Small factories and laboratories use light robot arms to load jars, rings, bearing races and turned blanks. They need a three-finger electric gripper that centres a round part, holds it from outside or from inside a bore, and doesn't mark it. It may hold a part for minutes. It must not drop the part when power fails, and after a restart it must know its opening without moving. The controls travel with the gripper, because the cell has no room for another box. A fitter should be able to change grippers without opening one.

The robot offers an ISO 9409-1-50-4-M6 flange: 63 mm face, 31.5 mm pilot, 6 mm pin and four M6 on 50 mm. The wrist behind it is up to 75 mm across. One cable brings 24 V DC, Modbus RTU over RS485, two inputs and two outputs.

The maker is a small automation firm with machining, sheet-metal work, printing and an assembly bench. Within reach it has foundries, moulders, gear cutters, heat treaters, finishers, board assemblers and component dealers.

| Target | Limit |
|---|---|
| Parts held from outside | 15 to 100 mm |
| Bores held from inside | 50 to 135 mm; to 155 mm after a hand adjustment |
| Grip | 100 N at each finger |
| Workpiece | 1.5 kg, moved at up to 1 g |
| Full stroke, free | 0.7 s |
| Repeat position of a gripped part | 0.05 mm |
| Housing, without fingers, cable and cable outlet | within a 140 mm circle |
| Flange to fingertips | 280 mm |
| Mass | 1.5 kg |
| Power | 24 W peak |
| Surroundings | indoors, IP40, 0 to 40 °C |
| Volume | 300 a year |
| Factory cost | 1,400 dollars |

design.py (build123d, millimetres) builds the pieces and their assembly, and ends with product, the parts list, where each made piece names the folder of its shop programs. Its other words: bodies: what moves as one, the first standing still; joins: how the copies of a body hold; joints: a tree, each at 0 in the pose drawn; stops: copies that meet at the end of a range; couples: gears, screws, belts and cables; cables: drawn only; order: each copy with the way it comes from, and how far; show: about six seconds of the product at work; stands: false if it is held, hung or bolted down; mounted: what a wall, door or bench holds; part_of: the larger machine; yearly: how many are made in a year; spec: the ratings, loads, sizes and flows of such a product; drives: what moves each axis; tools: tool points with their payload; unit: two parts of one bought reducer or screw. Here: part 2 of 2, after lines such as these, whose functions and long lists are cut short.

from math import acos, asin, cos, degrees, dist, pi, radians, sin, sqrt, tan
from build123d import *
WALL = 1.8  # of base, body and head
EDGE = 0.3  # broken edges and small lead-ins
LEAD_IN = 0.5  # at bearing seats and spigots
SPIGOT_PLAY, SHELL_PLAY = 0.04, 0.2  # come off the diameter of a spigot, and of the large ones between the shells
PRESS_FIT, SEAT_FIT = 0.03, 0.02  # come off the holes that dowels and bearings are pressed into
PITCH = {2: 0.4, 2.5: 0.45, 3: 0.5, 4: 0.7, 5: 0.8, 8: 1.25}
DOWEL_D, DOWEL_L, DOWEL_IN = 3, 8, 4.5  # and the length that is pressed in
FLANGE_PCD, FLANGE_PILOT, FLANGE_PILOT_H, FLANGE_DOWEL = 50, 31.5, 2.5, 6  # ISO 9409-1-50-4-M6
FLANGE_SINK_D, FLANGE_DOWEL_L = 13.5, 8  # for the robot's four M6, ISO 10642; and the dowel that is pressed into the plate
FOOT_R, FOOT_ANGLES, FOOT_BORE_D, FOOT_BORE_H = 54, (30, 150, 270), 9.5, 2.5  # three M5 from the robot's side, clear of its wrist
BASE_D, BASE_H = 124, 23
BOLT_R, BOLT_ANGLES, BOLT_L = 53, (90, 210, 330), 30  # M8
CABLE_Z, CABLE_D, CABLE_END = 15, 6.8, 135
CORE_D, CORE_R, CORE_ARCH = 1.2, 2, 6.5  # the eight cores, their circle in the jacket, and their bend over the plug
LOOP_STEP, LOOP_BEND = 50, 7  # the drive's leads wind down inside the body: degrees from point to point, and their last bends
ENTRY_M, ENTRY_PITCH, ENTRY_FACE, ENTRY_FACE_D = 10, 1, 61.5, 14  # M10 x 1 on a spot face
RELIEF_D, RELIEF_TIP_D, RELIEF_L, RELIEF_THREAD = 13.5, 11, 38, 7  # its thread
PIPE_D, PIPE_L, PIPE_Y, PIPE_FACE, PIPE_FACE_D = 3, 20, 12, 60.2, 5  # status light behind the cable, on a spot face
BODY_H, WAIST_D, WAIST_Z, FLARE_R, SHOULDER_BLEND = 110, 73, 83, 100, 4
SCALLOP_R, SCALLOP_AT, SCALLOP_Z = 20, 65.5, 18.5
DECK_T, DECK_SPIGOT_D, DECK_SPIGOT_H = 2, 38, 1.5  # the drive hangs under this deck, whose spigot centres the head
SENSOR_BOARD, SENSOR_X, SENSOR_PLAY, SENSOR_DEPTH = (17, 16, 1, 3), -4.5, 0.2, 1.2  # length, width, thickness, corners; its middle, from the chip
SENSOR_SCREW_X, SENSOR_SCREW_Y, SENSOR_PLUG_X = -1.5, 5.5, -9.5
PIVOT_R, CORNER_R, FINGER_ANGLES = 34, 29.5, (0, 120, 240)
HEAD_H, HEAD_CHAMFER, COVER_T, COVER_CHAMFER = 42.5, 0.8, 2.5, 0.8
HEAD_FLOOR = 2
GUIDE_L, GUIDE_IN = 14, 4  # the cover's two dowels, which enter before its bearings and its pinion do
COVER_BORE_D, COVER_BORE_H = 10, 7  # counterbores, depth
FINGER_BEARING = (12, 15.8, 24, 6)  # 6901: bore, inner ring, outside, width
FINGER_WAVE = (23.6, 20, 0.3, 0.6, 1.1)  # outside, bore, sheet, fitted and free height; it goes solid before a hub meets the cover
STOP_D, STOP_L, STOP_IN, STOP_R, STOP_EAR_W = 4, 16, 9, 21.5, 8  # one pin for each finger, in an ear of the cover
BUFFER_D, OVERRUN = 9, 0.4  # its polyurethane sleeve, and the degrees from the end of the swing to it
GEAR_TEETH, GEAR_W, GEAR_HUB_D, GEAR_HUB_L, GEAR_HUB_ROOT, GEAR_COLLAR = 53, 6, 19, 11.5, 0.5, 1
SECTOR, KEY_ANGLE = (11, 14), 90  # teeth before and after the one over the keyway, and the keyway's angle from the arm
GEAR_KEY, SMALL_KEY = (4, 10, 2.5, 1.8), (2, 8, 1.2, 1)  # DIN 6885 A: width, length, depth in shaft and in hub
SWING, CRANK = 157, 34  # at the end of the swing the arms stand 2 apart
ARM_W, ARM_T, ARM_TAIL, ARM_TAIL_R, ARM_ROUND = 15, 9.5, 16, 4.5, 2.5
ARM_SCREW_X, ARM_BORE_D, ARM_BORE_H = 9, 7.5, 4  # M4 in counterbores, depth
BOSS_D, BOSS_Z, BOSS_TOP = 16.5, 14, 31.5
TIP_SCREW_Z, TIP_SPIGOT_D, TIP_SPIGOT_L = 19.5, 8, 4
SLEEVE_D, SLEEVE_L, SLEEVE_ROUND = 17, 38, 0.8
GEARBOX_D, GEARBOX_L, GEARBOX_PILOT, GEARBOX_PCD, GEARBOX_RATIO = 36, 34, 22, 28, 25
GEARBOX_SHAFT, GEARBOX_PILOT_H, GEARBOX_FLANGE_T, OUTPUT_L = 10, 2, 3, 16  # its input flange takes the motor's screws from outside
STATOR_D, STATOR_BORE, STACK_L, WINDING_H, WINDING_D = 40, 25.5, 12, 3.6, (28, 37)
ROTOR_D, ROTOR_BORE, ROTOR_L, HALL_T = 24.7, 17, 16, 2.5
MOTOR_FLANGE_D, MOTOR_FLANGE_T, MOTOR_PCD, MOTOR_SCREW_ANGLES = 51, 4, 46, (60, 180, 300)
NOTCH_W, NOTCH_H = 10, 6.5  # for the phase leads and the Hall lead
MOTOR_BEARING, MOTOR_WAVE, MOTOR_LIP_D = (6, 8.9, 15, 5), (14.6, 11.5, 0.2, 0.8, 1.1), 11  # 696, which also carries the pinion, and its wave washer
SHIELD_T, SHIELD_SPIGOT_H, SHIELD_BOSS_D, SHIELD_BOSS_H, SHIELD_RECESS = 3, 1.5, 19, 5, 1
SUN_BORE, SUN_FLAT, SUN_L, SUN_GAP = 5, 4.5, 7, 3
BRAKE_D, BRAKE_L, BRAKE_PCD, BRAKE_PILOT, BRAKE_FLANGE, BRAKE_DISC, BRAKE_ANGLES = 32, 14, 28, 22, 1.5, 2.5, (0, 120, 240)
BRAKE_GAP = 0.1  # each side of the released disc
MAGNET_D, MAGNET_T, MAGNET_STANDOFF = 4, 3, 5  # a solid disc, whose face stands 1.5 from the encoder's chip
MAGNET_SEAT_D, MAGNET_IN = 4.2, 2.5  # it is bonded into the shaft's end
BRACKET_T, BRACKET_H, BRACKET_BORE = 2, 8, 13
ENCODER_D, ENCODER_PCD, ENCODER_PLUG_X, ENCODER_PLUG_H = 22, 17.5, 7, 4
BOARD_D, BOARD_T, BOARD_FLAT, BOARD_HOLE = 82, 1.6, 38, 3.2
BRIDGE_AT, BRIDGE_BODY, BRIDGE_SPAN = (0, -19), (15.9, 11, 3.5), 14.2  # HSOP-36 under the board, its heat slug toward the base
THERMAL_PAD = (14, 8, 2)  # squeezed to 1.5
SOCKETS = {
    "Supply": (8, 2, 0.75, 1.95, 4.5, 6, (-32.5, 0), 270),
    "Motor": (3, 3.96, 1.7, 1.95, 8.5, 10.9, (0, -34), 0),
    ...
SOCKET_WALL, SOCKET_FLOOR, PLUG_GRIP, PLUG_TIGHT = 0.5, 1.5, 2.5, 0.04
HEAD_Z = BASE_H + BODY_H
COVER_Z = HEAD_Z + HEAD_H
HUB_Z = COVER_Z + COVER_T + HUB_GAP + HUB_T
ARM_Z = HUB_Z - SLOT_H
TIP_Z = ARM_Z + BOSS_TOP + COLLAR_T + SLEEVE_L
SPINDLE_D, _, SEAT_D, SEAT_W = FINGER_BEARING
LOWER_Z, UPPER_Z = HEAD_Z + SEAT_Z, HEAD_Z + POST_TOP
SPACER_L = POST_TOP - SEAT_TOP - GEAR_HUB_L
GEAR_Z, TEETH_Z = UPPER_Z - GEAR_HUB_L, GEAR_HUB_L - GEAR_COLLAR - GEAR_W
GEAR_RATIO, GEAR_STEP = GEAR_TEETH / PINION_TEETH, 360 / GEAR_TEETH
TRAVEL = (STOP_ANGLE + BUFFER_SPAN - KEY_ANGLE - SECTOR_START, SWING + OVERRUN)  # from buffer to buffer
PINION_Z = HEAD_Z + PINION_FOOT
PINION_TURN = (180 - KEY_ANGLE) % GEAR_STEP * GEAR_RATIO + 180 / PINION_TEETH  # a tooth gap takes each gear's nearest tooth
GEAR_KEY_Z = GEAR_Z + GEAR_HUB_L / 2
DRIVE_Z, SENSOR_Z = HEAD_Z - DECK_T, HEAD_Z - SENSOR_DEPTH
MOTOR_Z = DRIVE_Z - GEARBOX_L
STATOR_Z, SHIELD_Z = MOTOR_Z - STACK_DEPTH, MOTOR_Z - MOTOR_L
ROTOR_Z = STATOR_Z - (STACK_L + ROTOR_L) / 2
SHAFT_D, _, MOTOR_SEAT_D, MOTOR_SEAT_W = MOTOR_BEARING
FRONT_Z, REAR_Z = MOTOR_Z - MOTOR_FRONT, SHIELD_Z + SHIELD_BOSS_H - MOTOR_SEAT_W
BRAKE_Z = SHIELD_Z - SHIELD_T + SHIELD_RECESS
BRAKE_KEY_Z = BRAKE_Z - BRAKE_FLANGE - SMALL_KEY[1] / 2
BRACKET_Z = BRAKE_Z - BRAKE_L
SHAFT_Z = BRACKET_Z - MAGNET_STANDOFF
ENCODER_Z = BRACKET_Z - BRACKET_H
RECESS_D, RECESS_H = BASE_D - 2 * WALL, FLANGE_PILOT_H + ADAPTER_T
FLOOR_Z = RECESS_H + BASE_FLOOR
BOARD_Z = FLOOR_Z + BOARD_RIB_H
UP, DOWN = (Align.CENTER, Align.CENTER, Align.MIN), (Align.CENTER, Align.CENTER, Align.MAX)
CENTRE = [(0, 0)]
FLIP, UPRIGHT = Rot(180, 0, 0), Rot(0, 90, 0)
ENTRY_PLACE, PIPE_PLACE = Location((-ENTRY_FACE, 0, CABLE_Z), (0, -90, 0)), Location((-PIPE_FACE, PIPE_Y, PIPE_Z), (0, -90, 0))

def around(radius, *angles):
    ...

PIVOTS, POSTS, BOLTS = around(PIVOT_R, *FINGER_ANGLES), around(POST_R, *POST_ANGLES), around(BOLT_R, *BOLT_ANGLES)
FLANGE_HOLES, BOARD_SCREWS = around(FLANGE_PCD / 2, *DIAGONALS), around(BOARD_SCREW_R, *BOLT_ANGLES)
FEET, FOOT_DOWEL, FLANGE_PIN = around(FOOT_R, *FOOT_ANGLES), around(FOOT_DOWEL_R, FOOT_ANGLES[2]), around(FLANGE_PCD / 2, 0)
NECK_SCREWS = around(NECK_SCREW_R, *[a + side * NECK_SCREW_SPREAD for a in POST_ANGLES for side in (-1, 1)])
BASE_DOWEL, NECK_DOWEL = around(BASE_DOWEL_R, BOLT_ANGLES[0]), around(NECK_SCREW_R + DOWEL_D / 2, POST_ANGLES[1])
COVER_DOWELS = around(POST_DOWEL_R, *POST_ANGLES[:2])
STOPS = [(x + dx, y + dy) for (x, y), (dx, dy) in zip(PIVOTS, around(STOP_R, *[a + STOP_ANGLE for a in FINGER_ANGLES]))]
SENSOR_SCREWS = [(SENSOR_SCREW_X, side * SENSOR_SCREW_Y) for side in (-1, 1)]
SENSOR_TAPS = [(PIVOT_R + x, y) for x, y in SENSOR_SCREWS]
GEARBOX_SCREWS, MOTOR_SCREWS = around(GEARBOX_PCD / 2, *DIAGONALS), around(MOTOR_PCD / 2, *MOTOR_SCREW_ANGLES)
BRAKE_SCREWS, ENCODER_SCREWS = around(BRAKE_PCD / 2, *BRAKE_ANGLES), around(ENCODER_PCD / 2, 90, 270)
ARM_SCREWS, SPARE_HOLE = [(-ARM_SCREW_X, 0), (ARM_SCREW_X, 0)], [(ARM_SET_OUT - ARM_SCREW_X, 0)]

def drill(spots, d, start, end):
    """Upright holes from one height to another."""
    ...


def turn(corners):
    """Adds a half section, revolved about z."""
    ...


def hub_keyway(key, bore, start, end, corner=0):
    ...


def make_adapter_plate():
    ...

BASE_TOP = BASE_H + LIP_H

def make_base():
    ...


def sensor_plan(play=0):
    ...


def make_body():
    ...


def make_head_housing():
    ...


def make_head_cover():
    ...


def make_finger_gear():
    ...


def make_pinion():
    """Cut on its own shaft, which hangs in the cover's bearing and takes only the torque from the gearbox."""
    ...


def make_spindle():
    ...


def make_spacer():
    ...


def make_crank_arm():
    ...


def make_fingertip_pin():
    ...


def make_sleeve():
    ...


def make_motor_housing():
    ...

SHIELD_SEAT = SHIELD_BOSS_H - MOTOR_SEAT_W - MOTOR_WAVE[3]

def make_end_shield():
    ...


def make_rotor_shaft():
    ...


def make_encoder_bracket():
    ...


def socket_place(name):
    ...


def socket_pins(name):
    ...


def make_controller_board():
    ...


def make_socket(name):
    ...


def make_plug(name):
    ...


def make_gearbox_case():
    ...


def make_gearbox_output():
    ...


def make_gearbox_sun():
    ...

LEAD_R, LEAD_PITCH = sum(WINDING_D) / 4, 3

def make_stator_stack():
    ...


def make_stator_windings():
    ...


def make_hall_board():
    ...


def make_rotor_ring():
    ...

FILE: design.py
def make_brake_body():
    plate = -BRAKE_FLANGE - BRAKE_DISC
    rim = (BRAKE_D - SPIGOT_PLAY) / 2
    with BuildPart() as brake:
        turn([(5.75, 0), (rim, 0, EDGE), (rim, -BRAKE_FLANGE), (5.75, -BRAKE_FLANGE)])  # friction flange
        turn([(5.75, plate), (rim - 0.1, plate), (rim - 0.1, plate - 2), (rim, plate - 2), (rim, -BRAKE_L, EDGE), (BRAKE_PILOT / 2, -BRAKE_L),
              (BRAKE_PILOT / 2, 1.5 - BRAKE_L), (5.75, 1.5 - BRAKE_L)])  # armature plate and coil
        with Locations(*[(x, y, -BRAKE_FLANGE) for x, y in BRAKE_SCREWS]):
            Cylinder(1.8, BRAKE_DISC, align=DOWN)
        drill(BRAKE_SCREWS, 2.2, 0, -BRAKE_L)
    return brake.part


def make_brake_disc():
    with BuildPart() as disc:
        with Locations((0, 0, -BRAKE_GAP)):
            Cylinder(BRAKE_PCD / 2 - 2.5, BRAKE_DISC - 2 * BRAKE_GAP, align=DOWN)
        Cylinder(5.25, SMALL_KEY[1], align=DOWN)
        drill(CENTRE, SHAFT_D, 0, -SMALL_KEY[1])
        hub_keyway(SMALL_KEY, SHAFT_D, -SMALL_KEY[1], 0)
    return disc.part


def make_encoder():
    with BuildPart() as encoder:
        Cylinder(ENCODER_D / 2, BOARD_T, align=DOWN)
        Box(5, 4.4, 1, align=UP)  # sensor chip
        with Locations((ENCODER_PLUG_X, 0, -BOARD_T)):
            Box(4.2, 10.8, ENCODER_PLUG_H, align=DOWN)  # its lead's plug
        drill(ENCODER_SCREWS, 2.2, 0, -BOARD_T)
    return encoder.part


def make_encoder_magnet():
    with BuildPart() as magnet:
        Cylinder(MAGNET_D / 2, MAGNET_T, align=DOWN)
        chamfer(magnet.edges().filter_by(GeomType.CIRCLE), 0.2)
    return magnet.part


def make_finger_sensor():
    with BuildPart() as sensor:
        extrude(sensor_plan(), amount=SENSOR_BOARD[2])
        with Locations((0, 0, SENSOR_BOARD[2])):
            Box(5, 4.4, 1, align=UP)  # sensor chip
        with Locations((SENSOR_PLUG_X, 0)):
            Box(4.2, 10.8, ENCODER_PLUG_H, align=DOWN)  # its lead's plug
        drill(SENSOR_SCREWS, 2.2, 0, SENSOR_BOARD[2])
    return sensor.part


def make_magnet_screw():
    """M5 x 10 with a hexagon head, in which its magnet is potted."""
    with BuildPart() as screw:
        turn([(0, -10), (2.5, -10, PITCH[5] / 2), (2.5, 0), (4.6, 0), (4.6, 3.5, 0.6), (0, 3.5)])
        with BuildSketch():
            RegularPolygon(4, 6, major_radius=False)
        extrude(amount=10, both=True, mode=Mode.INTERSECT)
    return screw.part


def make_ring(outside, bore, height, edge=0):
    with BuildPart() as ring:
        Cylinder(outside / 2, height, align=UP)
        drill(CENTRE, bore, 0, height)
        if edge:
            chamfer(ring.edges().filter_by(GeomType.CIRCLE), edge)
    return ring.part


def make_bearing(sizes):
    """The inner ring, and the outer ring with its shields and its row of balls."""
    bore, land, outside, width = sizes
    track, ball, race, gap = (bore + outside) / 4, 0.12 * (outside - bore), (outside + bore - land) / 2, land / 2 + 0.05
    with BuildPart() as inner:
        add(make_ring(land, bore, width, EDGE))
        with Locations((0, 0, width / 2)):
            Torus(track, ball + 0.02, mode=Mode.SUBTRACT)
    with BuildPart() as outer:
        turn([(outside / 2, 0, EDGE), (outside / 2, width, EDGE), (race, width), (race, width - EDGE), (gap, width - EDGE), (gap, EDGE), (race, EDGE), (race, 0)])
        with Locations((0, 0, width / 2)):
            Torus(track, ball)
    return inner.part, outer.part


def make_wave_washer(sizes):
    """At its free height, so it stands into both the seat and the bearing that it presses."""
    outside, bore, thick, fitted, free = sizes
    middle, wave = (fitted - thick) / 2, (free - thick) / 2
    rims = [Edge.make_spline([(*around(d / 2, a)[0], middle + wave * cos(radians(3 * a))) for a in range(0, 360, 10)], periodic=True) for d in (bore, outside)]
    with BuildPart() as washer:
        extrude(Face.make_surface_from_curves(*rims), amount=thick, dir=(0, 0, 1))
    return washer.part


def make_key(sizes):
    with BuildPart() as key:
        with BuildSketch():
            SlotOverall(sizes[1], sizes[0])
        extrude(amount=sizes[0])
        chamfer(key.edges().group_by(Axis.Z)[0] + key.edges().group_by(Axis.Z)[-1], 0.2)
    return key.part


def make_dowel(d, length):
    with BuildPart() as dowel:
        turn([(0, 0), (d / 2, 0, d / 10), (d / 2, length, d / 10), (0, length)])
    return dowel.part


def make_screw(d, length, button=False):
    """ISO 4762 cap screw, or ISO 7380 button head."""
    head, height, key = ({3: (5.7, 1.65, 2), 5: (9.5, 2.75, 3)} if button else
                         {2: (3.8, 2, 1.5), 2.5: (4.5, 2.5, 2), 3: (5.5, 3, 2.5), 4: (7, 4, 3), 5: (8.5, 5, 4), 8: (13, 8, 6)})[d]
    crown = [(head / 2, 0.15 * height), (0.42 * head, 0.6 * height), (0.25 * head, height)] if button else [(head / 2, height, d / 10)]
    with BuildPart() as screw:
        turn([(0, -length), (d / 2, -length, PITCH[d] / 2), (d / 2, 0), (head / 2, 0), *crown, (0, height)])
        with BuildSketch(Plane.XY.offset(height)):
            RegularPolygon(key / 2, 6, major_radius=False)
        extrude(amount=-0.55 * height, mode=Mode.SUBTRACT)
    return screw.part


def make_strain_relief():
    ribs, step = 3, RELIEF_L / 3
    radius = lambda k: (RELIEF_D + (RELIEF_TIP_D - RELIEF_D) * k / (ribs - 1)) / 2
    corners = [(CABLE_D / 2, -RELIEF_THREAD), (ENTRY_M / 2, -RELIEF_THREAD, LEAD_IN), (ENTRY_M / 2, 0), (radius(0), 0)]
    for k in range(ribs - 1):
        end = (k + 1) * step
        corners += [(radius(k), end - 1.5), (radius(k + 1) - 0.4, end), (radius(k + 1), end + 1)]
    with BuildPart() as relief:
        turn(corners + [(RELIEF_TIP_D / 2, RELIEF_L, 1.5), (CABLE_D / 2, RELIEF_L)])
    return relief.part


def make_light_pipe():
    with BuildPart() as pipe:
        turn([(0, -PIPE_L), (PIPE_D / 2, -PIPE_L, EDGE), (PIPE_D / 2, -2 * WALL), (PIPE_D / 2 + PRESS_FIT, -WALL), (PIPE_D / 2 + PRESS_FIT, 0),
              (2, 0), (2, 0.8, LEAD_IN), (0, 0.8)])
    return pipe.part


def make_bridge_chip():
    with BuildPart() as chip:
        Box(*BRIDGE_BODY, align=DOWN)
        with GridLocations(0.65, 1, 18, 1):
            Box(0.3, BRIDGE_SPAN, 0.3, align=DOWN)  # leads
    return chip.part


def make_thermal_pad():
    with BuildPart() as pad:
        Box(*THERMAL_PAD, align=UP)
    return pad.part


ON_BOARD = Pos(Z=BOARD_Z + BOARD_T)


def plug_place(name):
    return ON_BOARD * socket_place(name)


def plug_top(name, pin=(0, 0)):
    return (plug_place(name) * Pos(*pin, SOCKETS[name][5] + PLUG_GRIP)).position


# Cables

def wire(d, finish, *points):
    return {"d": d, "finish": finish, "through": [["frame", list(at), list(way)] for at, way in points]}


def service_loop(angle, radius, top, name, pin=(0, 0), steps=4):
    """Round the inside of the body, past its plug and folded back into it: the slack for plugging in with the body held 80 above the base."""
    end, down = plug_top(name, pin), (0, 0, -1)
    low, last = end.Z + 3 * LOOP_BEND, angle + LOOP_STEP * steps
    drop = (top - low) / (steps - 1)
    turns = [(angle + LOOP_STEP * (k + 1), top - drop * k) for k in range(steps)]
    loop = [((*around(radius, a)[0], z), (*around(1, a + 90)[0], -drop / radius)) for a, z in turns]
    return loop + [((*around(radius, last + degrees(LOOP_BEND / radius))[0], low - LOOP_BEND), down),
                   ((*around(radius, last)[0], low - 2 * LOOP_BEND), (*around(1, last - 90)[0], 0)), (end, down)]


def stator_lead(x, side, start, lean=0):
    """From under the windings, out through the motor housing's notch."""
    level = SHIELD_Z + NOTCH_H - 3
    return [((x, side * LEAD_R, start), (0, side * lean, -1)), ((x, side * (LEAD_R + (start - level) * (1 + lean)), level), (0, side, 0)),
            ((x, side * MOTOR_FLANGE_D / 2, level), (0, side, 0))]


def supply_core(way, angle):
    """From the end of the jacket, in a slack arch, down into the supply plug."""
    (y, z), end, start = around(CORE_R, angle)[0], plug_top("Supply", socket_pins("Supply")[way]), RELIEF_THREAD - ENTRY_FACE
    return [((start, y, CABLE_Z + z), (1, 0, 0)), ((start + 8 - z / 2, (y + end.Y) / 2, end.Z), (0.5, (end.Y - y) / 15, 1)),
            ((end.X - CORE_ARCH, end.Y, end.Z + CORE_ARCH), (1, 0, 0)), (end, (0, 0, -1))]


def cables():
    windings, encoder, down = STATOR_Z - STACK_L - WINDING_H, plug_top("Encoder"), (0, 0, -1)
    cores = zip(("red", "black", "white", "brown", "yellow", "green", "pink", "grey"), (-20, 25, -65, 70, -110, 115, -155, 160))
    return [
        wire(CABLE_D, "black rubber", *[((x, 0, CABLE_Z), (1, 0, 0)) for x in (-CABLE_END, -ENTRY_FACE, RELIEF_THREAD - ENTRY_FACE)]),
        *[wire(CORE_D, f"{colour} plastic", *supply_core(way, angle)) for way, (colour, angle) in enumerate(cores)],
        *[wire(1.2, f"{colour} plastic", *stator_lead(k * LEAD_PITCH, 1, windings), *service_loop(90, 37 + 2 * k, SHIELD_Z - 2, "Motor", socket_pins("Motor")[1 - k]))
          for k, colour in zip((-1, 0, 1), ("yellow", "green", "blue"))],
        wire(0.9, "grey plastic", *stator_lead(0, -1, windings - HALL_T, lean=0.5), *service_loop(270, 32, SHIELD_Z - 1, "Hall")),
        *[wire(1.3, f"{colour} plastic", ((-BRAKE_D / 2, k, BRACKET_Z + 4), (-1, 0, 0)), *service_loop(180, 31 + k, BRACKET_Z, "Brake", socket_pins("Brake")[k > 0]))
          for k, colour in ((1, "red"), (-1, "black"))],
        wire(1, "grey plastic", ((ENCODER_PLUG_X, 0, ENCODER_Z - BOARD_T - ENCODER_PLUG_H), down), ((0, -3, 27), (-1, 0, 0)), ((-26, 10, 28), (0, 1, 0)),
             ((-12, 28, 30), (1, 0, 0)), ((12, 9, 31), (0.5, -1, 0)), (encoder, down)),
        wire(1, "grey plastic", ((PIVOT_R + SENSOR_PLUG_X, 0, SENSOR_Z - ENCODER_PLUG_H), down), *[((WAIST_D / 2 - 7, 0, z), down) for z in (MOTOR_Z + 8, SHIELD_Z + 2)],
             *service_loop(25, 24, BRAKE_Z - 10, "Sensor", steps=8)),
    ]


# Helpers for the product's lists

def copies(piece, *numbers):
    return [f"{piece}-{n}" for n in numbers]


def every(piece, count):
    return copies(piece, *range(1, count + 1))


def put(names, way=(0, 0, 1), travel=50):
    return {"put": [names] if isinstance(names, str) else names, "from": list(way), "travel": travel}


def made(folder, material, finish):
    return {"folder": folder, "material": material, "finish": finish}


def bought(name, material, finish, grams, **more):
    return {"bought": name, "material": material, "finish": finish, "grams": grams, **more}


def threads(spots, d, start, end, male=False):
    return [{"male": male, "d": d, "pitch": PITCH.get(d, ENTRY_PITCH), "from": [x, y, start], "to": [x, y, end]} for x, y in spots]


def bearing(name, *numbers):
    return copies(f"{name} bearing inner", *numbers) + copies(f"{name} bearing outer", *numbers)


if __name__ == "__main__":
    fingers = [Rot(0, 0, angle) * Pos(PIVOT_R, 0, 0) for angle in FINGER_ANGLES]
    output = Rot(0, 0, PINION_TURN)
    spindle, spacer, gear, arm, pin, sleeve = make_spindle(), make_spacer(), make_finger_gear(), make_crank_arm(), make_fingertip_pin(), make_sleeve()
    finger_inner, finger_outer = make_bearing(FINGER_BEARING)
    motor_inner, motor_outer = make_bearing(MOTOR_BEARING)
    finger_wave, end_washer = make_wave_washer(FINGER_WAVE), make_ring(15, 5.3, 1)
    gear_key, dowel, guide, stop_pin = make_key(GEAR_KEY), make_dowel(DOWEL_D, DOWEL_L), make_dowel(DOWEL_D, GUIDE_L), make_dowel(STOP_D, STOP_L)
    m2x5, m2x20, m2_5x8, m3x6, m3x8 = (make_screw(*size) for size in ((2, 5), (2, 20), (2.5, 8), (3, 6), (3, 8)))
    m4x12, m4x16, m5x12, m5x16, m8 = (make_screw(*size) for size in ((4, 12), (4, 16), (5, 12), (5, 16), (8, BOLT_L)))
    button_m5, buffer = make_screw(5, 10, button=True), make_ring(BUFFER_D, STOP_D, GEAR_W)
    keyed = [f * Rot(0, 0, KEY_ANGLE) for f in fingers]
    assembly = Compound(children=[
        Pos(0, 0, 0) * make_base(),  # Base-1
        Pos(0, 0, FLANGE_PILOT_H) * make_adapter_plate(),  # Adapter plate-1
        *[Pos(x, y, FLANGE_PILOT_H + FOOT_BORE_H) * FLIP * m5x12 for x, y in FEET],  # Adapter screw
        Pos(*FLANGE_PIN[0], RECESS_H - FLANGE_DOWEL_L) * make_dowel(FLANGE_DOWEL, FLANGE_DOWEL_L),  # Flange dowel-1
        Pos(0, 0, BASE_H) * make_body(),  # Body-1
        Pos(0, 0, HEAD_Z) * make_head_housing(),  # Head housing-1
        Pos(0, 0, COVER_Z) * make_head_cover(),  # Head cover-1
        *[Pos(x, y, BASE_H + SCALLOP_Z) * m8 for x, y in BOLTS],  # Base screw
        *[Pos(x, y, HEAD_Z + HEAD_FLOOR) * m3x8 for x, y in NECK_SCREWS],  # Head screw
        *[Pos(x, y, COVER_Z + COVER_T - COVER_BORE_H) * m5x16 for x, y in POSTS],  # Cover screw
        Pos(*BASE_DOWEL[0], BASE_TOP - DOWEL_IN) * dowel,  # Dowel-1
        Pos(*NECK_DOWEL[0], HEAD_Z - DOWEL_IN) * dowel,  # Dowel-2
        Pos(*FOOT_DOWEL[0], RECESS_H - DOWEL_IN) * dowel,  # Dowel-3
        *[Pos(x, y, UPPER_Z + GUIDE_IN - GUIDE_L) * guide for x, y in COVER_DOWELS],  # Guide dowel
        *[Pos(x, y, UPPER_Z + STOP_IN - STOP_L) * stop_pin for x, y in STOPS],  # Stop pin
        *[Pos(x, y, GEAR_Z + TEETH_Z) * buffer for x, y in STOPS],  # Stop buffer
        *[f * Pos(0, 0, HUB_Z) * spindle for f in fingers],  # Spindle
        *[k * Pos(0, 0, GEAR_Z) * gear for k in keyed],  # Finger gear
        *[k * Pos(SPINDLE_D / 2 - GEAR_KEY[2], 0, GEAR_KEY_Z) * UPRIGHT * gear_key for k in keyed],  # Gear key
        *[f * Pos(0, 0, GEAR_Z - SPACER_L) * spacer for f in fingers],  # Spacer
        *[f * Pos(0, 0, z) * finger_inner for z in (UPPER_Z, LOWER_Z) for f in fingers],  # Finger bearing inner
        *[f * Pos(0, 0, z) * finger_outer for z in (UPPER_Z, LOWER_Z) for f in fingers],  # Finger bearing outer
        *[f * Pos(0, 0, LOWER_Z - FINGER_WAVE[3]) * finger_wave for f in fingers],  # Finger wave washer
        *[f * Pos(0, 0, LOWER_Z - 1) * end_washer for f in fingers],  # End washer
        *[f * Pos(0, 0, LOWER_Z - 1) * FLIP * button_m5 for f in fingers[1:]],  # End screw
        fingers[0] * Pos(0, 0, LOWER_Z - 1) * FLIP * make_magnet_screw(),  # Magnet screw-1
        fingers[0] * Pos(0, 0, SENSOR_Z) * make_finger_sensor(),  # Finger sensor-1
        *[Pos(x, y, SENSOR_Z + SENSOR_BOARD[2]) * m2x5 for x, y in SENSOR_TAPS],  # Sensor screw
        *[f * Pos(0, 0, ARM_Z) * arm for f in fingers],  # Crank arm
        *[f * Pos(x, y, ARM_Z + ARM_T - ARM_BORE_H) * m4x12 for x, y in ARM_SCREWS for f in fingers],  # Arm screw
        *[f * Pos(CRANK, 0, ARM_Z + BOSS_TOP) * pin for f in fingers],  # Fingertip pin
        *[f * Pos(CRANK, 0, ARM_Z + TIP_SCREW_Z) * FLIP * m4x16 for f in fingers],  # Tip screw
        *[f * Pos(CRANK, 0, TIP_Z - SLEEVE_L) * sleeve for f in fingers],  # Sleeve
        output * Pos(0, 0, PINION_Z) * make_pinion(),  # Pinion-1
        Pos(0, 0, UPPER_Z) * motor_inner,  # Pinion bearing inner-1
        Pos(0, 0, UPPER_Z) * motor_outer,  # Pinion bearing outer-1
        Pos(0, 0, DRIVE_Z) * make_gearbox_case(),  # Gearbox case-1
        output * Pos(0, 0, DRIVE_Z) * make_gearbox_output(),  # Gearbox output-1
        Pos(0, 0, MOTOR_Z + SUN_GAP) * make_gearbox_sun(),  # Gearbox sun-1
        *[Pos(x, y, HEAD_Z + DECK_SPIGOT_H) * m3x8 for x, y in GEARBOX_SCREWS],  # Gearbox screw
        Pos(0, 0, MOTOR_Z) * make_motor_housing(),  # Motor housing-1
        *[Pos(x, y, MOTOR_Z + GEARBOX_FLANGE_T) * m2_5x8 for x, y in MOTOR_SCREWS],  # Motor screw
        Pos(0, 0, STATOR_Z) * make_stator_stack(),  # Motor stator-1
        Pos(0, 0, STATOR_Z) * make_stator_windings(),  # Motor windings-1
        Pos(0, 0, STATOR_Z - STACK_L - WINDING_H) * make_hall_board(),  # Motor Hall board-1
        Pos(0, 0, ROTOR_Z) * make_rotor_ring(),  # Motor rotor-1
        Pos(0, 0, SHAFT_Z) * make_rotor_shaft(),  # Rotor shaft-1
        *[Pos(0, 0, z) * motor_inner for z in (FRONT_Z, REAR_Z)],  # Motor bearing inner
        *[Pos(0, 0, z) * motor_outer for z in (FRONT_Z, REAR_Z)],  # Motor bearing outer
        Pos(0, 0, SHIELD_Z + SHIELD_SEAT) * make_wave_washer(MOTOR_WAVE),  # Motor wave washer-1
        Pos(0, 0, SHIELD_Z) * make_end_shield(),  # End shield-1
        *[Pos(x, y, SHIELD_Z - SHIELD_T) * FLIP * m2_5x8 for x, y in MOTOR_SCREWS],  # Shield screw
        Pos(SHAFT_D / 2 - SMALL_KEY[2], 0, BRAKE_KEY_Z) * UPRIGHT * make_key(SMALL_KEY),  # Small key-1
        Pos(0, 0, BRAKE_Z) * make_brake_body(),  # Brake body-1
        Pos(0, 0, BRAKE_Z - BRAKE_FLANGE) * make_brake_disc(),  # Brake disc-1
        Pos(0, 0, BRACKET_Z) * make_encoder_bracket(),  # Encoder bracket-1
        *[Pos(x, y, BRACKET_Z - BRACKET_T) * FLIP * m2x20 for x, y in BRAKE_SCREWS],  # Brake screw
        Pos(0, 0, SHAFT_Z + MAGNET_IN) * make_encoder_magnet(),  # Encoder magnet-1
        Pos(0, 0, ENCODER_Z) * make_encoder(),  # Encoder-1
        *[Pos(x, y, ENCODER_Z - BOARD_T) * FLIP * m2x5 for x, y in ENCODER_SCREWS],  # Encoder screw
        Pos(*BRIDGE_AT, FLOOR_Z) * make_thermal_pad(),  # Thermal pad-1
        Pos(0, 0, BOARD_Z) * make_controller_board(),  # Controller board-1
        Pos(*BRIDGE_AT, BOARD_Z) * make_bridge_chip(),  # Bridge chip-1
        *[ON_BOARD * Pos(x, y) * m3x6 for x, y in BOARD_SCREWS],  # Board screw
        plug_place("Supply") * make_socket("Supply"),  # Supply socket-1
        plug_place("Motor") * make_socket("Motor"),  # Motor socket-1
        plug_place("Hall") * make_socket("Hall"),  # Hall socket-1
        plug_place("Brake") * make_socket("Brake"),  # Brake socket-1
        plug_place("Encoder") * make_socket("Encoder"),  # Encoder socket-1
        plug_place("Sensor") * make_socket("Sensor"),  # Sensor socket-1
        plug_place("Supply") * make_plug("Supply"),  # Supply plug-1
        plug_place("Motor") * make_plug("Motor"),  # Motor plug-1
        plug_place("Hall") * make_plug("Hall"),  # Hall plug-1
        plug_place("Brake") * make_plug("Brake"),  # Brake plug-1
        plug_place("Encoder") * make_plug("Encoder"),  # Encoder plug-1
        plug_place("Sensor") * make_plug("Sensor"),  # Sensor plug-1
        ENTRY_PLACE * make_strain_relief(),  # Strain relief-1
        PIPE_PLACE * make_light_pipe(),  # Light pipe-1
    ])

BELOW, FINGERS, END_SCREWS = (0, 0, -1), (1, 2, 3), ["Magnet screw-1", *every("End screw", 2)]
AL6061, AL7075, STAINLESS, GEAR_STEEL = "aluminium 6061-T6", "aluminium 7075-T6", "stainless steel 303", "case-hardening steel 16MnCr5"
BLACK, POLISHED = "black anodised aluminium", "polished aluminium"
MOTOR = f"frameless torque motor {STATOR_D} x {STACK_L}, bore {ROTOR_BORE}, 24 V, 0.15 N m, Hall sensors, winding thermistor"
GEARBOX = f"planetary gearbox {GEARBOX_D} mm, two stages, {GEARBOX_RATIO}:1, 3 N m, 4.5 N m peak, input flange, hexagon shaft"
# A grip of 100 N asks 0.09 N m of the brake. In a knock it slips, with 4.4 N m at the gearbox's shaft
BRAKE = f"spring-applied brake 0.14 N m, 24 V 4 W, bore {SHAFT_D}, {BRAKE_D} x {BRAKE_L}, flange"
SERIES = {"Supply": "PH 8-way, 2 A", "Motor": "VH 3-way, 10 A", "Hall": "PH 7-way, 2 A", "Brake": "XH 2-way, 3 A", "Encoder": "PH 6-way, 2 A", "Sensor": "ZH 6-way, 1 A"}
MOTOR_RATED, MOTOR_LIMIT, MOTOR_RPM, EFFICIENCY = 0.15, 0.157, 5000, 0.78  # N m all day at 4 A, and at the current limit of 4.2 A
PER_FINGER = GEARBOX_RATIO * GEAR_RATIO * EFFICIENCY / 3
GRIP_NEWTONS = 100

product = {
    "name": "Three-finger centric electric gripper",
    "yearly": 300,
    "pieces": {
        "Base": made("base", AL6061, BLACK),
        "Adapter plate": made("adapter_plate", AL6061, BLACK),
        "Body": made("body", AL6061, BLACK),
        "Head housing": made("head_housing", AL6061, BLACK),
        "Head cover": made("head_cover", AL6061, BLACK),
        "Spindle": made("spindle", AL7075, POLISHED),
        "Spacer": made("spacer", AL7075, "aluminium"),
        "Finger gear": made("finger_gear", GEAR_STEEL, "steel"),
        "Pinion": made("pinion", GEAR_STEEL, "steel"),
        "Crank arm": made("crank_arm", AL7075, POLISHED),
        "Fingertip pin": made("fingertip_pin", STAINLESS, "polished stainless steel"),
        "Sleeve": made("sleeve", "silicone", "black rubber"),
        "Motor housing": made("motor_housing", AL6061, "aluminium"),
        "End shield": made("end_shield", AL6061, "aluminium"),
        "Rotor shaft": made("rotor_shaft", STAINLESS, "stainless steel"),
        "Encoder bracket": made("encoder_bracket", AL6061, "aluminium"),
        "Controller board": made("controller_board", "FR4", "green"),
        "Motor stator": bought(MOTOR, "laminated silicon steel", "steel", 50),  # with the copper in its slots
        "Motor windings": bought(MOTOR, "copper, potted", "copper", 30),
        "Motor Hall board": bought(MOTOR, "glass-epoxy board", "green plastic", 1.5),
        "Motor rotor": bought(MOTOR, "steel ring with neodymium magnets", "nickel", 30),
        "Gearbox case": bought(GEARBOX, "steel and aluminium", "steel", 113, threads=threads(GEARBOX_SCREWS, 3, 0, -7)),
        "Gearbox output": bought(GEARBOX, "steel", "steel", 34),
        "Gearbox sun": bought(GEARBOX, "steel", "steel", 5),
        "Brake body": bought(BRAKE, "mild steel S235", "zinc steel", 53),

        "Brake disc": bought(BRAKE, "steel hub, disc with linings", "black plastic", 5),
        "Encoder": bought("magnetic encoder board 22 mm, AS5047P, 14 bit, 3.3 V", "glass-epoxy board", "green plastic", 2),
        "Finger sensor": bought("magnetic encoder board 17 x 16, AS5047P, 14 bit, absolute, 3.3 V", "glass-epoxy board", "green plastic", 1.2),
        "Magnet screw": bought("encoder magnet screw M5 x 10, hexagon 8, magnetised across, stainless", "stainless steel 303", "stainless steel", 2.9,
                               threads=threads(CENTRE, 5, 0, -10, male=True)),
        "Encoder magnet": bought(f"disc magnet {MAGNET_D} x {MAGNET_T}, magnetised across, neodymium N35H", "neodymium magnet", "nickel", 0.28),
        "Finger bearing inner": {"bought": "BEARING 6901", "grams": 3},
        "Finger bearing outer": {"bought": "BEARING 6901", "grams": 7},
        "Motor bearing inner": {"bought": "BEARING 696", "grams": 1.2},
        "Motor bearing outer": {"bought": "BEARING 696", "grams": 2.7},
        "Pinion bearing inner": {"bought": "BEARING 696", "grams": 1.2},
        "Pinion bearing outer": {"bought": "BEARING 696", "grams": 2.7},
        "Finger wave washer": bought("wave spring washer for bearing 6901, 23.6 x 20 x 0.3, free height 1.1, 19 N at 0.6", "spring steel", "bright steel", 0.3, flexible=True),
        "Motor wave washer": bought("wave spring washer for bearing 696, 14.6 x 11.5 x 0.2, free height 1.1, 15 N at 0.8", "spring steel", "bright steel", 0.1, flexible=True),
        "Gear key": bought("parallel key DIN6885 A 4 x 4 x 10, steel C45", "steel C45", "bright steel", 1.15),
        "Small key": bought("parallel key DIN6885 A 2 x 2 x 8, steel C45", "steel C45", "bright steel", 0.24),
        "Stop pin": bought("hardened dowel pin 4 m6 x 16, steel, ISO 8734", "hardened steel", "bright steel", 1.55),
        "Stop buffer": bought("polyurethane spring tube 9 x 4, 6 long, 80 Shore A", "TPU", "red rubber", 0.4),
        "Dowel": {"bought": "ISO2338 3x8"},
        "Guide dowel": {"bought": "ISO2338 3x14"},
        # It spans from the screw's head to the bearing's inner ring; the end screws are tightened to 1.6 N m
        "End washer": bought("large washer ISO7093 M5, 15 x 1, 300 HV, zinc steel", "hardened steel", "zinc steel", 1.2),
        "Flange dowel": {"bought": f"ISO2338 {FLANGE_DOWEL}x{FLANGE_DOWEL_L}"},
        "Adapter screw": {"bought": "ISO4762 M5x12", "finish": "polished stainless steel"},
        "Base screw": {"bought": f"ISO4762 M8x{BOLT_L}", "finish": "polished stainless steel"},
        "Cover screw": {"bought": "ISO4762 M5x16", "finish": "polished stainless steel"},
        "Arm screw": {"bought": "ISO4762 M4x12", "finish": "polished stainless steel"},
        "Tip screw": {"bought": "ISO4762 M4x16", "finish": "polished stainless steel"},
        "Head screw": {"bought": "ISO4762 M3x8"},
        "Gearbox screw": {"bought": "ISO4762 M3x8"},
        "Board screw": {"bought": "ISO4762 M3x6"},
        "Shield screw": {"bought": "ISO4762 M2.5x8"},
        "Brake screw": {"bought": "ISO4762 M2x20"},
        "Encoder screw": {"bought": "ISO4762 M2x5"},
        "End screw": {"bought": "ISO7380 M5x10"},
        "Sensor screw": {"bought": "ISO4762 M2x5", "material": "stainless steel 316", "finish": "stainless steel"},  # A4, not magnetic: they stand beside the chip
        "Motor screw": {"bought": "ISO4762 M2.5x8"},
        "Bridge chip": bought("motor driver DRV8432, HSOP-36, 50 V, 7 A, 12 A peak", "epoxy on a copper slug", "black plastic", 1.9),
        "Thermal pad": bought("thermal gap pad 14 x 8 x 2, 6 W/mK, self-adhesive", "silicone", "blue rubber", 0.7),
        "Light pipe": bought("press-in light pipe 3 x 20", "PC", "clear", 0.2),
        # The cord grip's clamp is inside it and isn't drawn
        "Strain relief": bought("screw-in cord grip M10 x 1 with bend protector, cable 4.5 to 6.8", "PA6", "black plastic", 4,
                                threads=threads(CENTRE, ENTRY_M, 0, -RELIEF_THREAD, male=True)),
        **{f"{name} socket": bought(f"JST board socket {series}", "PA6", "white plastic", 0.8) for name, series in SERIES.items()},
        **{f"{name} plug": bought(f"JST crimp plug {series}", "PA6", "ivory plastic", 0.6) for name, series in SERIES.items()},
    },
    "bodies": {
        "frame": ["Base-1"],
        **{f"finger {k}": [f"{piece}-{k}" for piece in ("Spindle", "Finger gear", "Gear key", "Spacer", "End washer", "Crank arm", "Fingertip pin", "Tip screw", "Sleeve")]
           + [f"{piece}-{n}" for piece in ("Finger bearing inner", "Arm screw") for n in (k, k + 3)] + [screw] for k, screw in zip(FINGERS, END_SCREWS)},
        "pinion": ["Pinion-1", "Pinion bearing inner-1", "Gearbox output-1"],
        "rotor": ["Rotor shaft-1", "Motor rotor-1", "Gearbox sun-1", "Small key-1", "Brake disc-1", "Encoder magnet-1", *every("Motor bearing inner", 2)],
    },
    "joins": [
        ["Dowel-1", "Base-1", "press"], ["Dowel-2", "Body-1", "press"], ["Dowel-3", "Adapter plate-1", "press"], ["Flange dowel-1", "Adapter plate-1", "press"],
        *[[pin, "Head cover-1", "press"] for pin in every("Guide dowel", 2) + every("Stop pin", 3)],
        *[[f"Stop buffer-{k}", f"Stop pin-{k}", "glue"] for k in FINGERS],
        ["Light pipe-1", "Base-1", "press"], ["Thermal pad-1", "Base-1", "glue"],
        ["Pinion bearing inner-1", "Pinion-1", "press"], ["Pinion bearing outer-1", "Head cover-1", "glue"], ["Gearbox sun-1", "Rotor shaft-1", "glue"],
        ["Motor stator-1", "Motor housing-1", "glue"], ["Motor rotor-1", "Rotor shaft-1", "glue"], ["Encoder magnet-1", "Rotor shaft-1", "glue"],
        *[[inner, "Rotor shaft-1", "press"] for inner in every("Motor bearing inner", 2)],
        *[[f"Finger bearing outer-{k}", "Head cover-1", "press"] for k in FINGERS],
        *[[f"Finger bearing inner-{k}", f"Spindle-{k}", "press"] for k in FINGERS],
        *[[f"Sleeve-{k}", f"Fingertip pin-{k}", "press"] for k in FINGERS],  # stretched on, with its bead in the pin's groove
        # Medium threadlocker on the screws that turn or shake; a key undoes it, so glue is too strong a word
        *[[screw, f"Spindle-{k}", "glue"] for k, end in zip(FINGERS, END_SCREWS) for screw in (end, *copies("Arm screw", k, k + 3))],
        *[[f"Tip screw-{k}", f"Fingertip pin-{k}", "glue"] for k in FINGERS],
        *[[screw, piece, "glue"] for name, count, piece in (
            ("Gearbox screw", 4, "Gearbox case-1"), ("Motor screw", 3, "Motor housing-1"), ("Head screw", 6, "Body-1"), ("Sensor screw", 2, "Body-1"),
            ("Shield screw", 3, "Motor housing-1"), ("Brake screw", 3, "End shield-1"), ("Encoder screw", 2, "Encoder bracket-1")) for screw in every(name, count)],
        *[[f"{name} socket-1", "Controller board-1", "solder"] for name in SOCKETS], ["Bridge chip-1", "Controller board-1", "solder"],
        *[[f"{name} plug-1", f"{name} socket-1", "press"] for name in SOCKETS],  # held by their contacts and a catch, and pulled by hand
    ],
    "joints": [
        *[{"name": f"finger {k}", "type": "hinge", "on": "frame", "moves": f"finger {k}", "at": [*at, UPPER_Z], "axis": [0, 0, 1], "range": list(TRAVEL)}
          for k, at in zip(FINGERS, PIVOTS)],
        {"name": "pinion", "type": "hinge", "on": "frame", "moves": "pinion", "at": [0, 0, HEAD_Z], "axis": [0, 0, 1]},
        {"name": "rotor", "type": "hinge", "on": "frame", "moves": "rotor", "at": [0, 0, ROTOR_Z], "axis": [0, 0, 1]},
    ],
    # Outside grip 119 to 12, inside grip 44 to 150; with the arms set out, 141 and 172. The fingers work from 0 to SWING and are never homed.
    # In an overrun the three sectors meet their buffers together, so the tooth forces on the pinion still cancel.
    "stops": [{"joint": f"finger {k}", "at": end, "between": [f"Finger gear-{k}", f"Stop buffer-{k}"]} for k in FINGERS for end in TRAVEL],
    "couples": [
        {"follows": "pinion", "drive": "finger 1", "ratio": -GEAR_RATIO, "between": ["Pinion-1", "Finger gear-1"]},
        *[{"follows": f"finger {k}", "drive": "pinion", "ratio": -1 / GEAR_RATIO, "between": [f"Finger gear-{k}", "Pinion-1"]} for k in FINGERS[1:]],
        {"follows": "rotor", "drive": "pinion", "ratio": GEARBOX_RATIO, "between": ["Gearbox sun-1", "Gearbox output-1"], "unit": True},
    ],
    # One motor drives all three fingers through the pinion; it is listed on finger 1, with what each gets while all three press
    # The speed is that of free travel: on 24 W the fingers run in fast, then slow down to grip.
    "drives": [{"joint": "finger 1", "by": ["Motor stator-1", "Motor rotor-1"], "rated": round(MOTOR_RATED * PER_FINGER, 1),
                "peak": round(MOTOR_LIMIT * PER_FINGER, 1), "speed": round(6 * MOTOR_RPM / GEARBOX_RATIO / GEAR_RATIO), "brake": True}],
    # The three tips share a workpiece of 1.5 kg, which they hold by friction; each is listed as a tool with a third of it
    "tools": [{"on": f"Sleeve-{k}", "at": [*at, TIP_Z - SLEEVE_L / 2], "payload_kg": 0.5} for k, at in zip(FINGERS, around(PIVOT_R + CRANK, *FINGER_ANGLES))],
    # Rails: 24 V from the robot, 0.4 A and 1 A peak, by the eight-core cable and J1, through fuse F1, diode D1 and the 1 A limiter Q2 into 2000 uF;
    #   12 V 0.03 A from U6 for the bridge's gates; 5 V 0.2 A from the converter U2 for the Hall sensors;
    #   3.3 V 0.14 A from U3 for processor, transceiver, encoder and finger sensor.
    # Motor: bridge U4 (7 A, 12 A peak; limited to 4.2 A, of which a grip of 100 N takes 3.6 on 40 mm and 3.9 on 12 mm), J2, three 1.2 mm leads.
    # Brake: switch Q1 (0.17 A to release, then 0.08 A by pulses of 68 to 77%; an 18 V clamp drops it fast), J4, two leads. It is closed on each finished grip.
    # Hall sensors and winding thermistor: processor U1, J3, flat seven-core lead. Encoder and finger sensor: SPI of U1, J5 and J6, flat six-core leads.
    # The flat leads are drawn by their thickness
    # RS485 (U5), two PNP inputs and two protected PNP outputs (U7): J1.
    # The robot's stop button cuts the 24 V. U1 sees that at the inlet and drops the brake; the capacitors keep up the grip for 30 ms while it closes.
    "cables": cables(),
    "order": [
        {"group": "rotor", "steps": [put("Rotor shaft-1"), put("Motor rotor-1", BELOW), put(bearing("Motor", 1)), put(bearing("Motor", 2), BELOW)]},
        {"group": "shield", "steps": [put("End shield-1"), put("Motor wave washer-1")]},
        {"group": "drive", "steps": [
            put("Motor housing-1"), put(["Motor stator-1", "Motor windings-1", "Motor Hall board-1"], BELOW),
            put("@rotor", BELOW), put("@shield", BELOW), put(every("Shield screw", 3), BELOW),
            put("Small key-1", (1, 0, 0)), put(["Brake body-1", "Brake disc-1"], BELOW), put("Encoder magnet-1", BELOW),
            put("Encoder bracket-1", BELOW), put(every("Brake screw", 3), BELOW), put("Encoder-1", BELOW), put(every("Encoder screw", 2), BELOW),
            put(["Gearbox case-1", "Gearbox output-1", "Gearbox sun-1"]), put(every("Motor screw", 3))]},
        {"group": "body", "steps": [
            put("Body-1"), put("Dowel-2"), put("@drive", BELOW, 130), put(every("Gearbox screw", 4)), put("Finger sensor-1"), put(every("Sensor screw", 2))]},
        {"group": "pinion", "steps": [put("Pinion-1"), put(bearing("Pinion", 1))]},
        # The train is meshed in the open, on the upturned cover. Each sector slides in beside its buffer, which times it; lifting the cover keeps the timing.
        {"group": "cover", "steps": [
            put("Head cover-1"), put(every("Guide dowel", 2) + every("Stop pin", 3), BELOW), put(every("Stop buffer", 3), BELOW),
            *[put(bearing("Finger", k), BELOW) for k in FINGERS], put("@pinion", BELOW), put(every("Spindle", 3)),
            *[put(f"Gear key-{k}", (*around(1, angle + KEY_ANGLE)[0], 0), 10) for k, angle in zip(FINGERS, FINGER_ANGLES)],
            put(every("Finger gear", 3), BELOW), put(every("Spacer", 3), BELOW), *[put(bearing("Finger", k + 3), BELOW) for k in FINGERS],
            put(every("End washer", 3), BELOW), put(END_SCREWS, BELOW)]},
        *[{"group": f"arm {k}", "steps": [put(f"Crank arm-{k}"), put(f"Fingertip pin-{k}"), put(f"Tip screw-{k}", BELOW), put(f"Sleeve-{k}")]} for k in FINGERS],
        {"group": "board", "steps": [put("Controller board-1"), put("Bridge chip-1", BELOW), put([f"{name} socket-1" for name in SOCKETS])]},
        {"group": "adapter", "steps": [put("Adapter plate-1"), put("Dowel-3"), put("Flange dowel-1", BELOW)]},
        put("Base-1"), put(["Dowel-1", "Thermal pad-1"]), put("@board"), put(every("Board screw", 3)), put(["Light pipe-1", "Strain relief-1"], (-1, 0, 0)),
        # One arm holds the body, with all that has leads, 80 above the base while the other plugs them in. The head has no leads and comes after the base screws.
        put([f"{name} plug-1" for name in SOCKETS]), put("@body", travel=80), put(every("Base screw", 3), travel=100),
        put("Head housing-1"), put(every("Head screw", 6)), put(every("Finger wave washer", 3)),  # the washers are stuck in with grease
        put("@cover"), put(every("Cover screw", 3)),  # on its dowels, a hub is turned until the pinion drops over the hexagon; any of the six ways will do
        *[put(f"@arm {k}") for k in FINGERS], put(every("Arm screw", 6)),
        put("@adapter", BELOW), put(every("Adapter screw", 3), BELOW),
    ],
    "show": [
        {"move": {"finger 1": 130}, "seconds": 1.2},  # closes on a part of 40 mm
        {"light": True, "seconds": 0.6},
        {"move": {"finger 1": 50}, "seconds": 1},
        {"move": {"finger 1": SWING}, "seconds": 1.4},
        {"move": {"finger 1": 0}, "seconds": 1.6},  # spreads inside a bore
    ],
    "part_of": "robot arm",
    "stands": False,
    "mounted": ["Adapter plate-1"],
    "spec": {
        "grams": 1500, "volts": 24, "watts": 24, "ip": 40,
        "mates": [["Adapter plate-1", f"PCD {FLANGE_PCD}"]],
        "loads": [{"on": f"Fingertip pin-{k}", "newtons": GRIP_NEWTONS, "way": [*way, 0], "at": [*at, TIP_Z - SLEEVE_L / 2]}
                  for k, way, at in zip(FINGERS, around(1, *FINGER_ANGLES), around(PIVOT_R + CRANK, *FINGER_ANGLES))],
    },
}
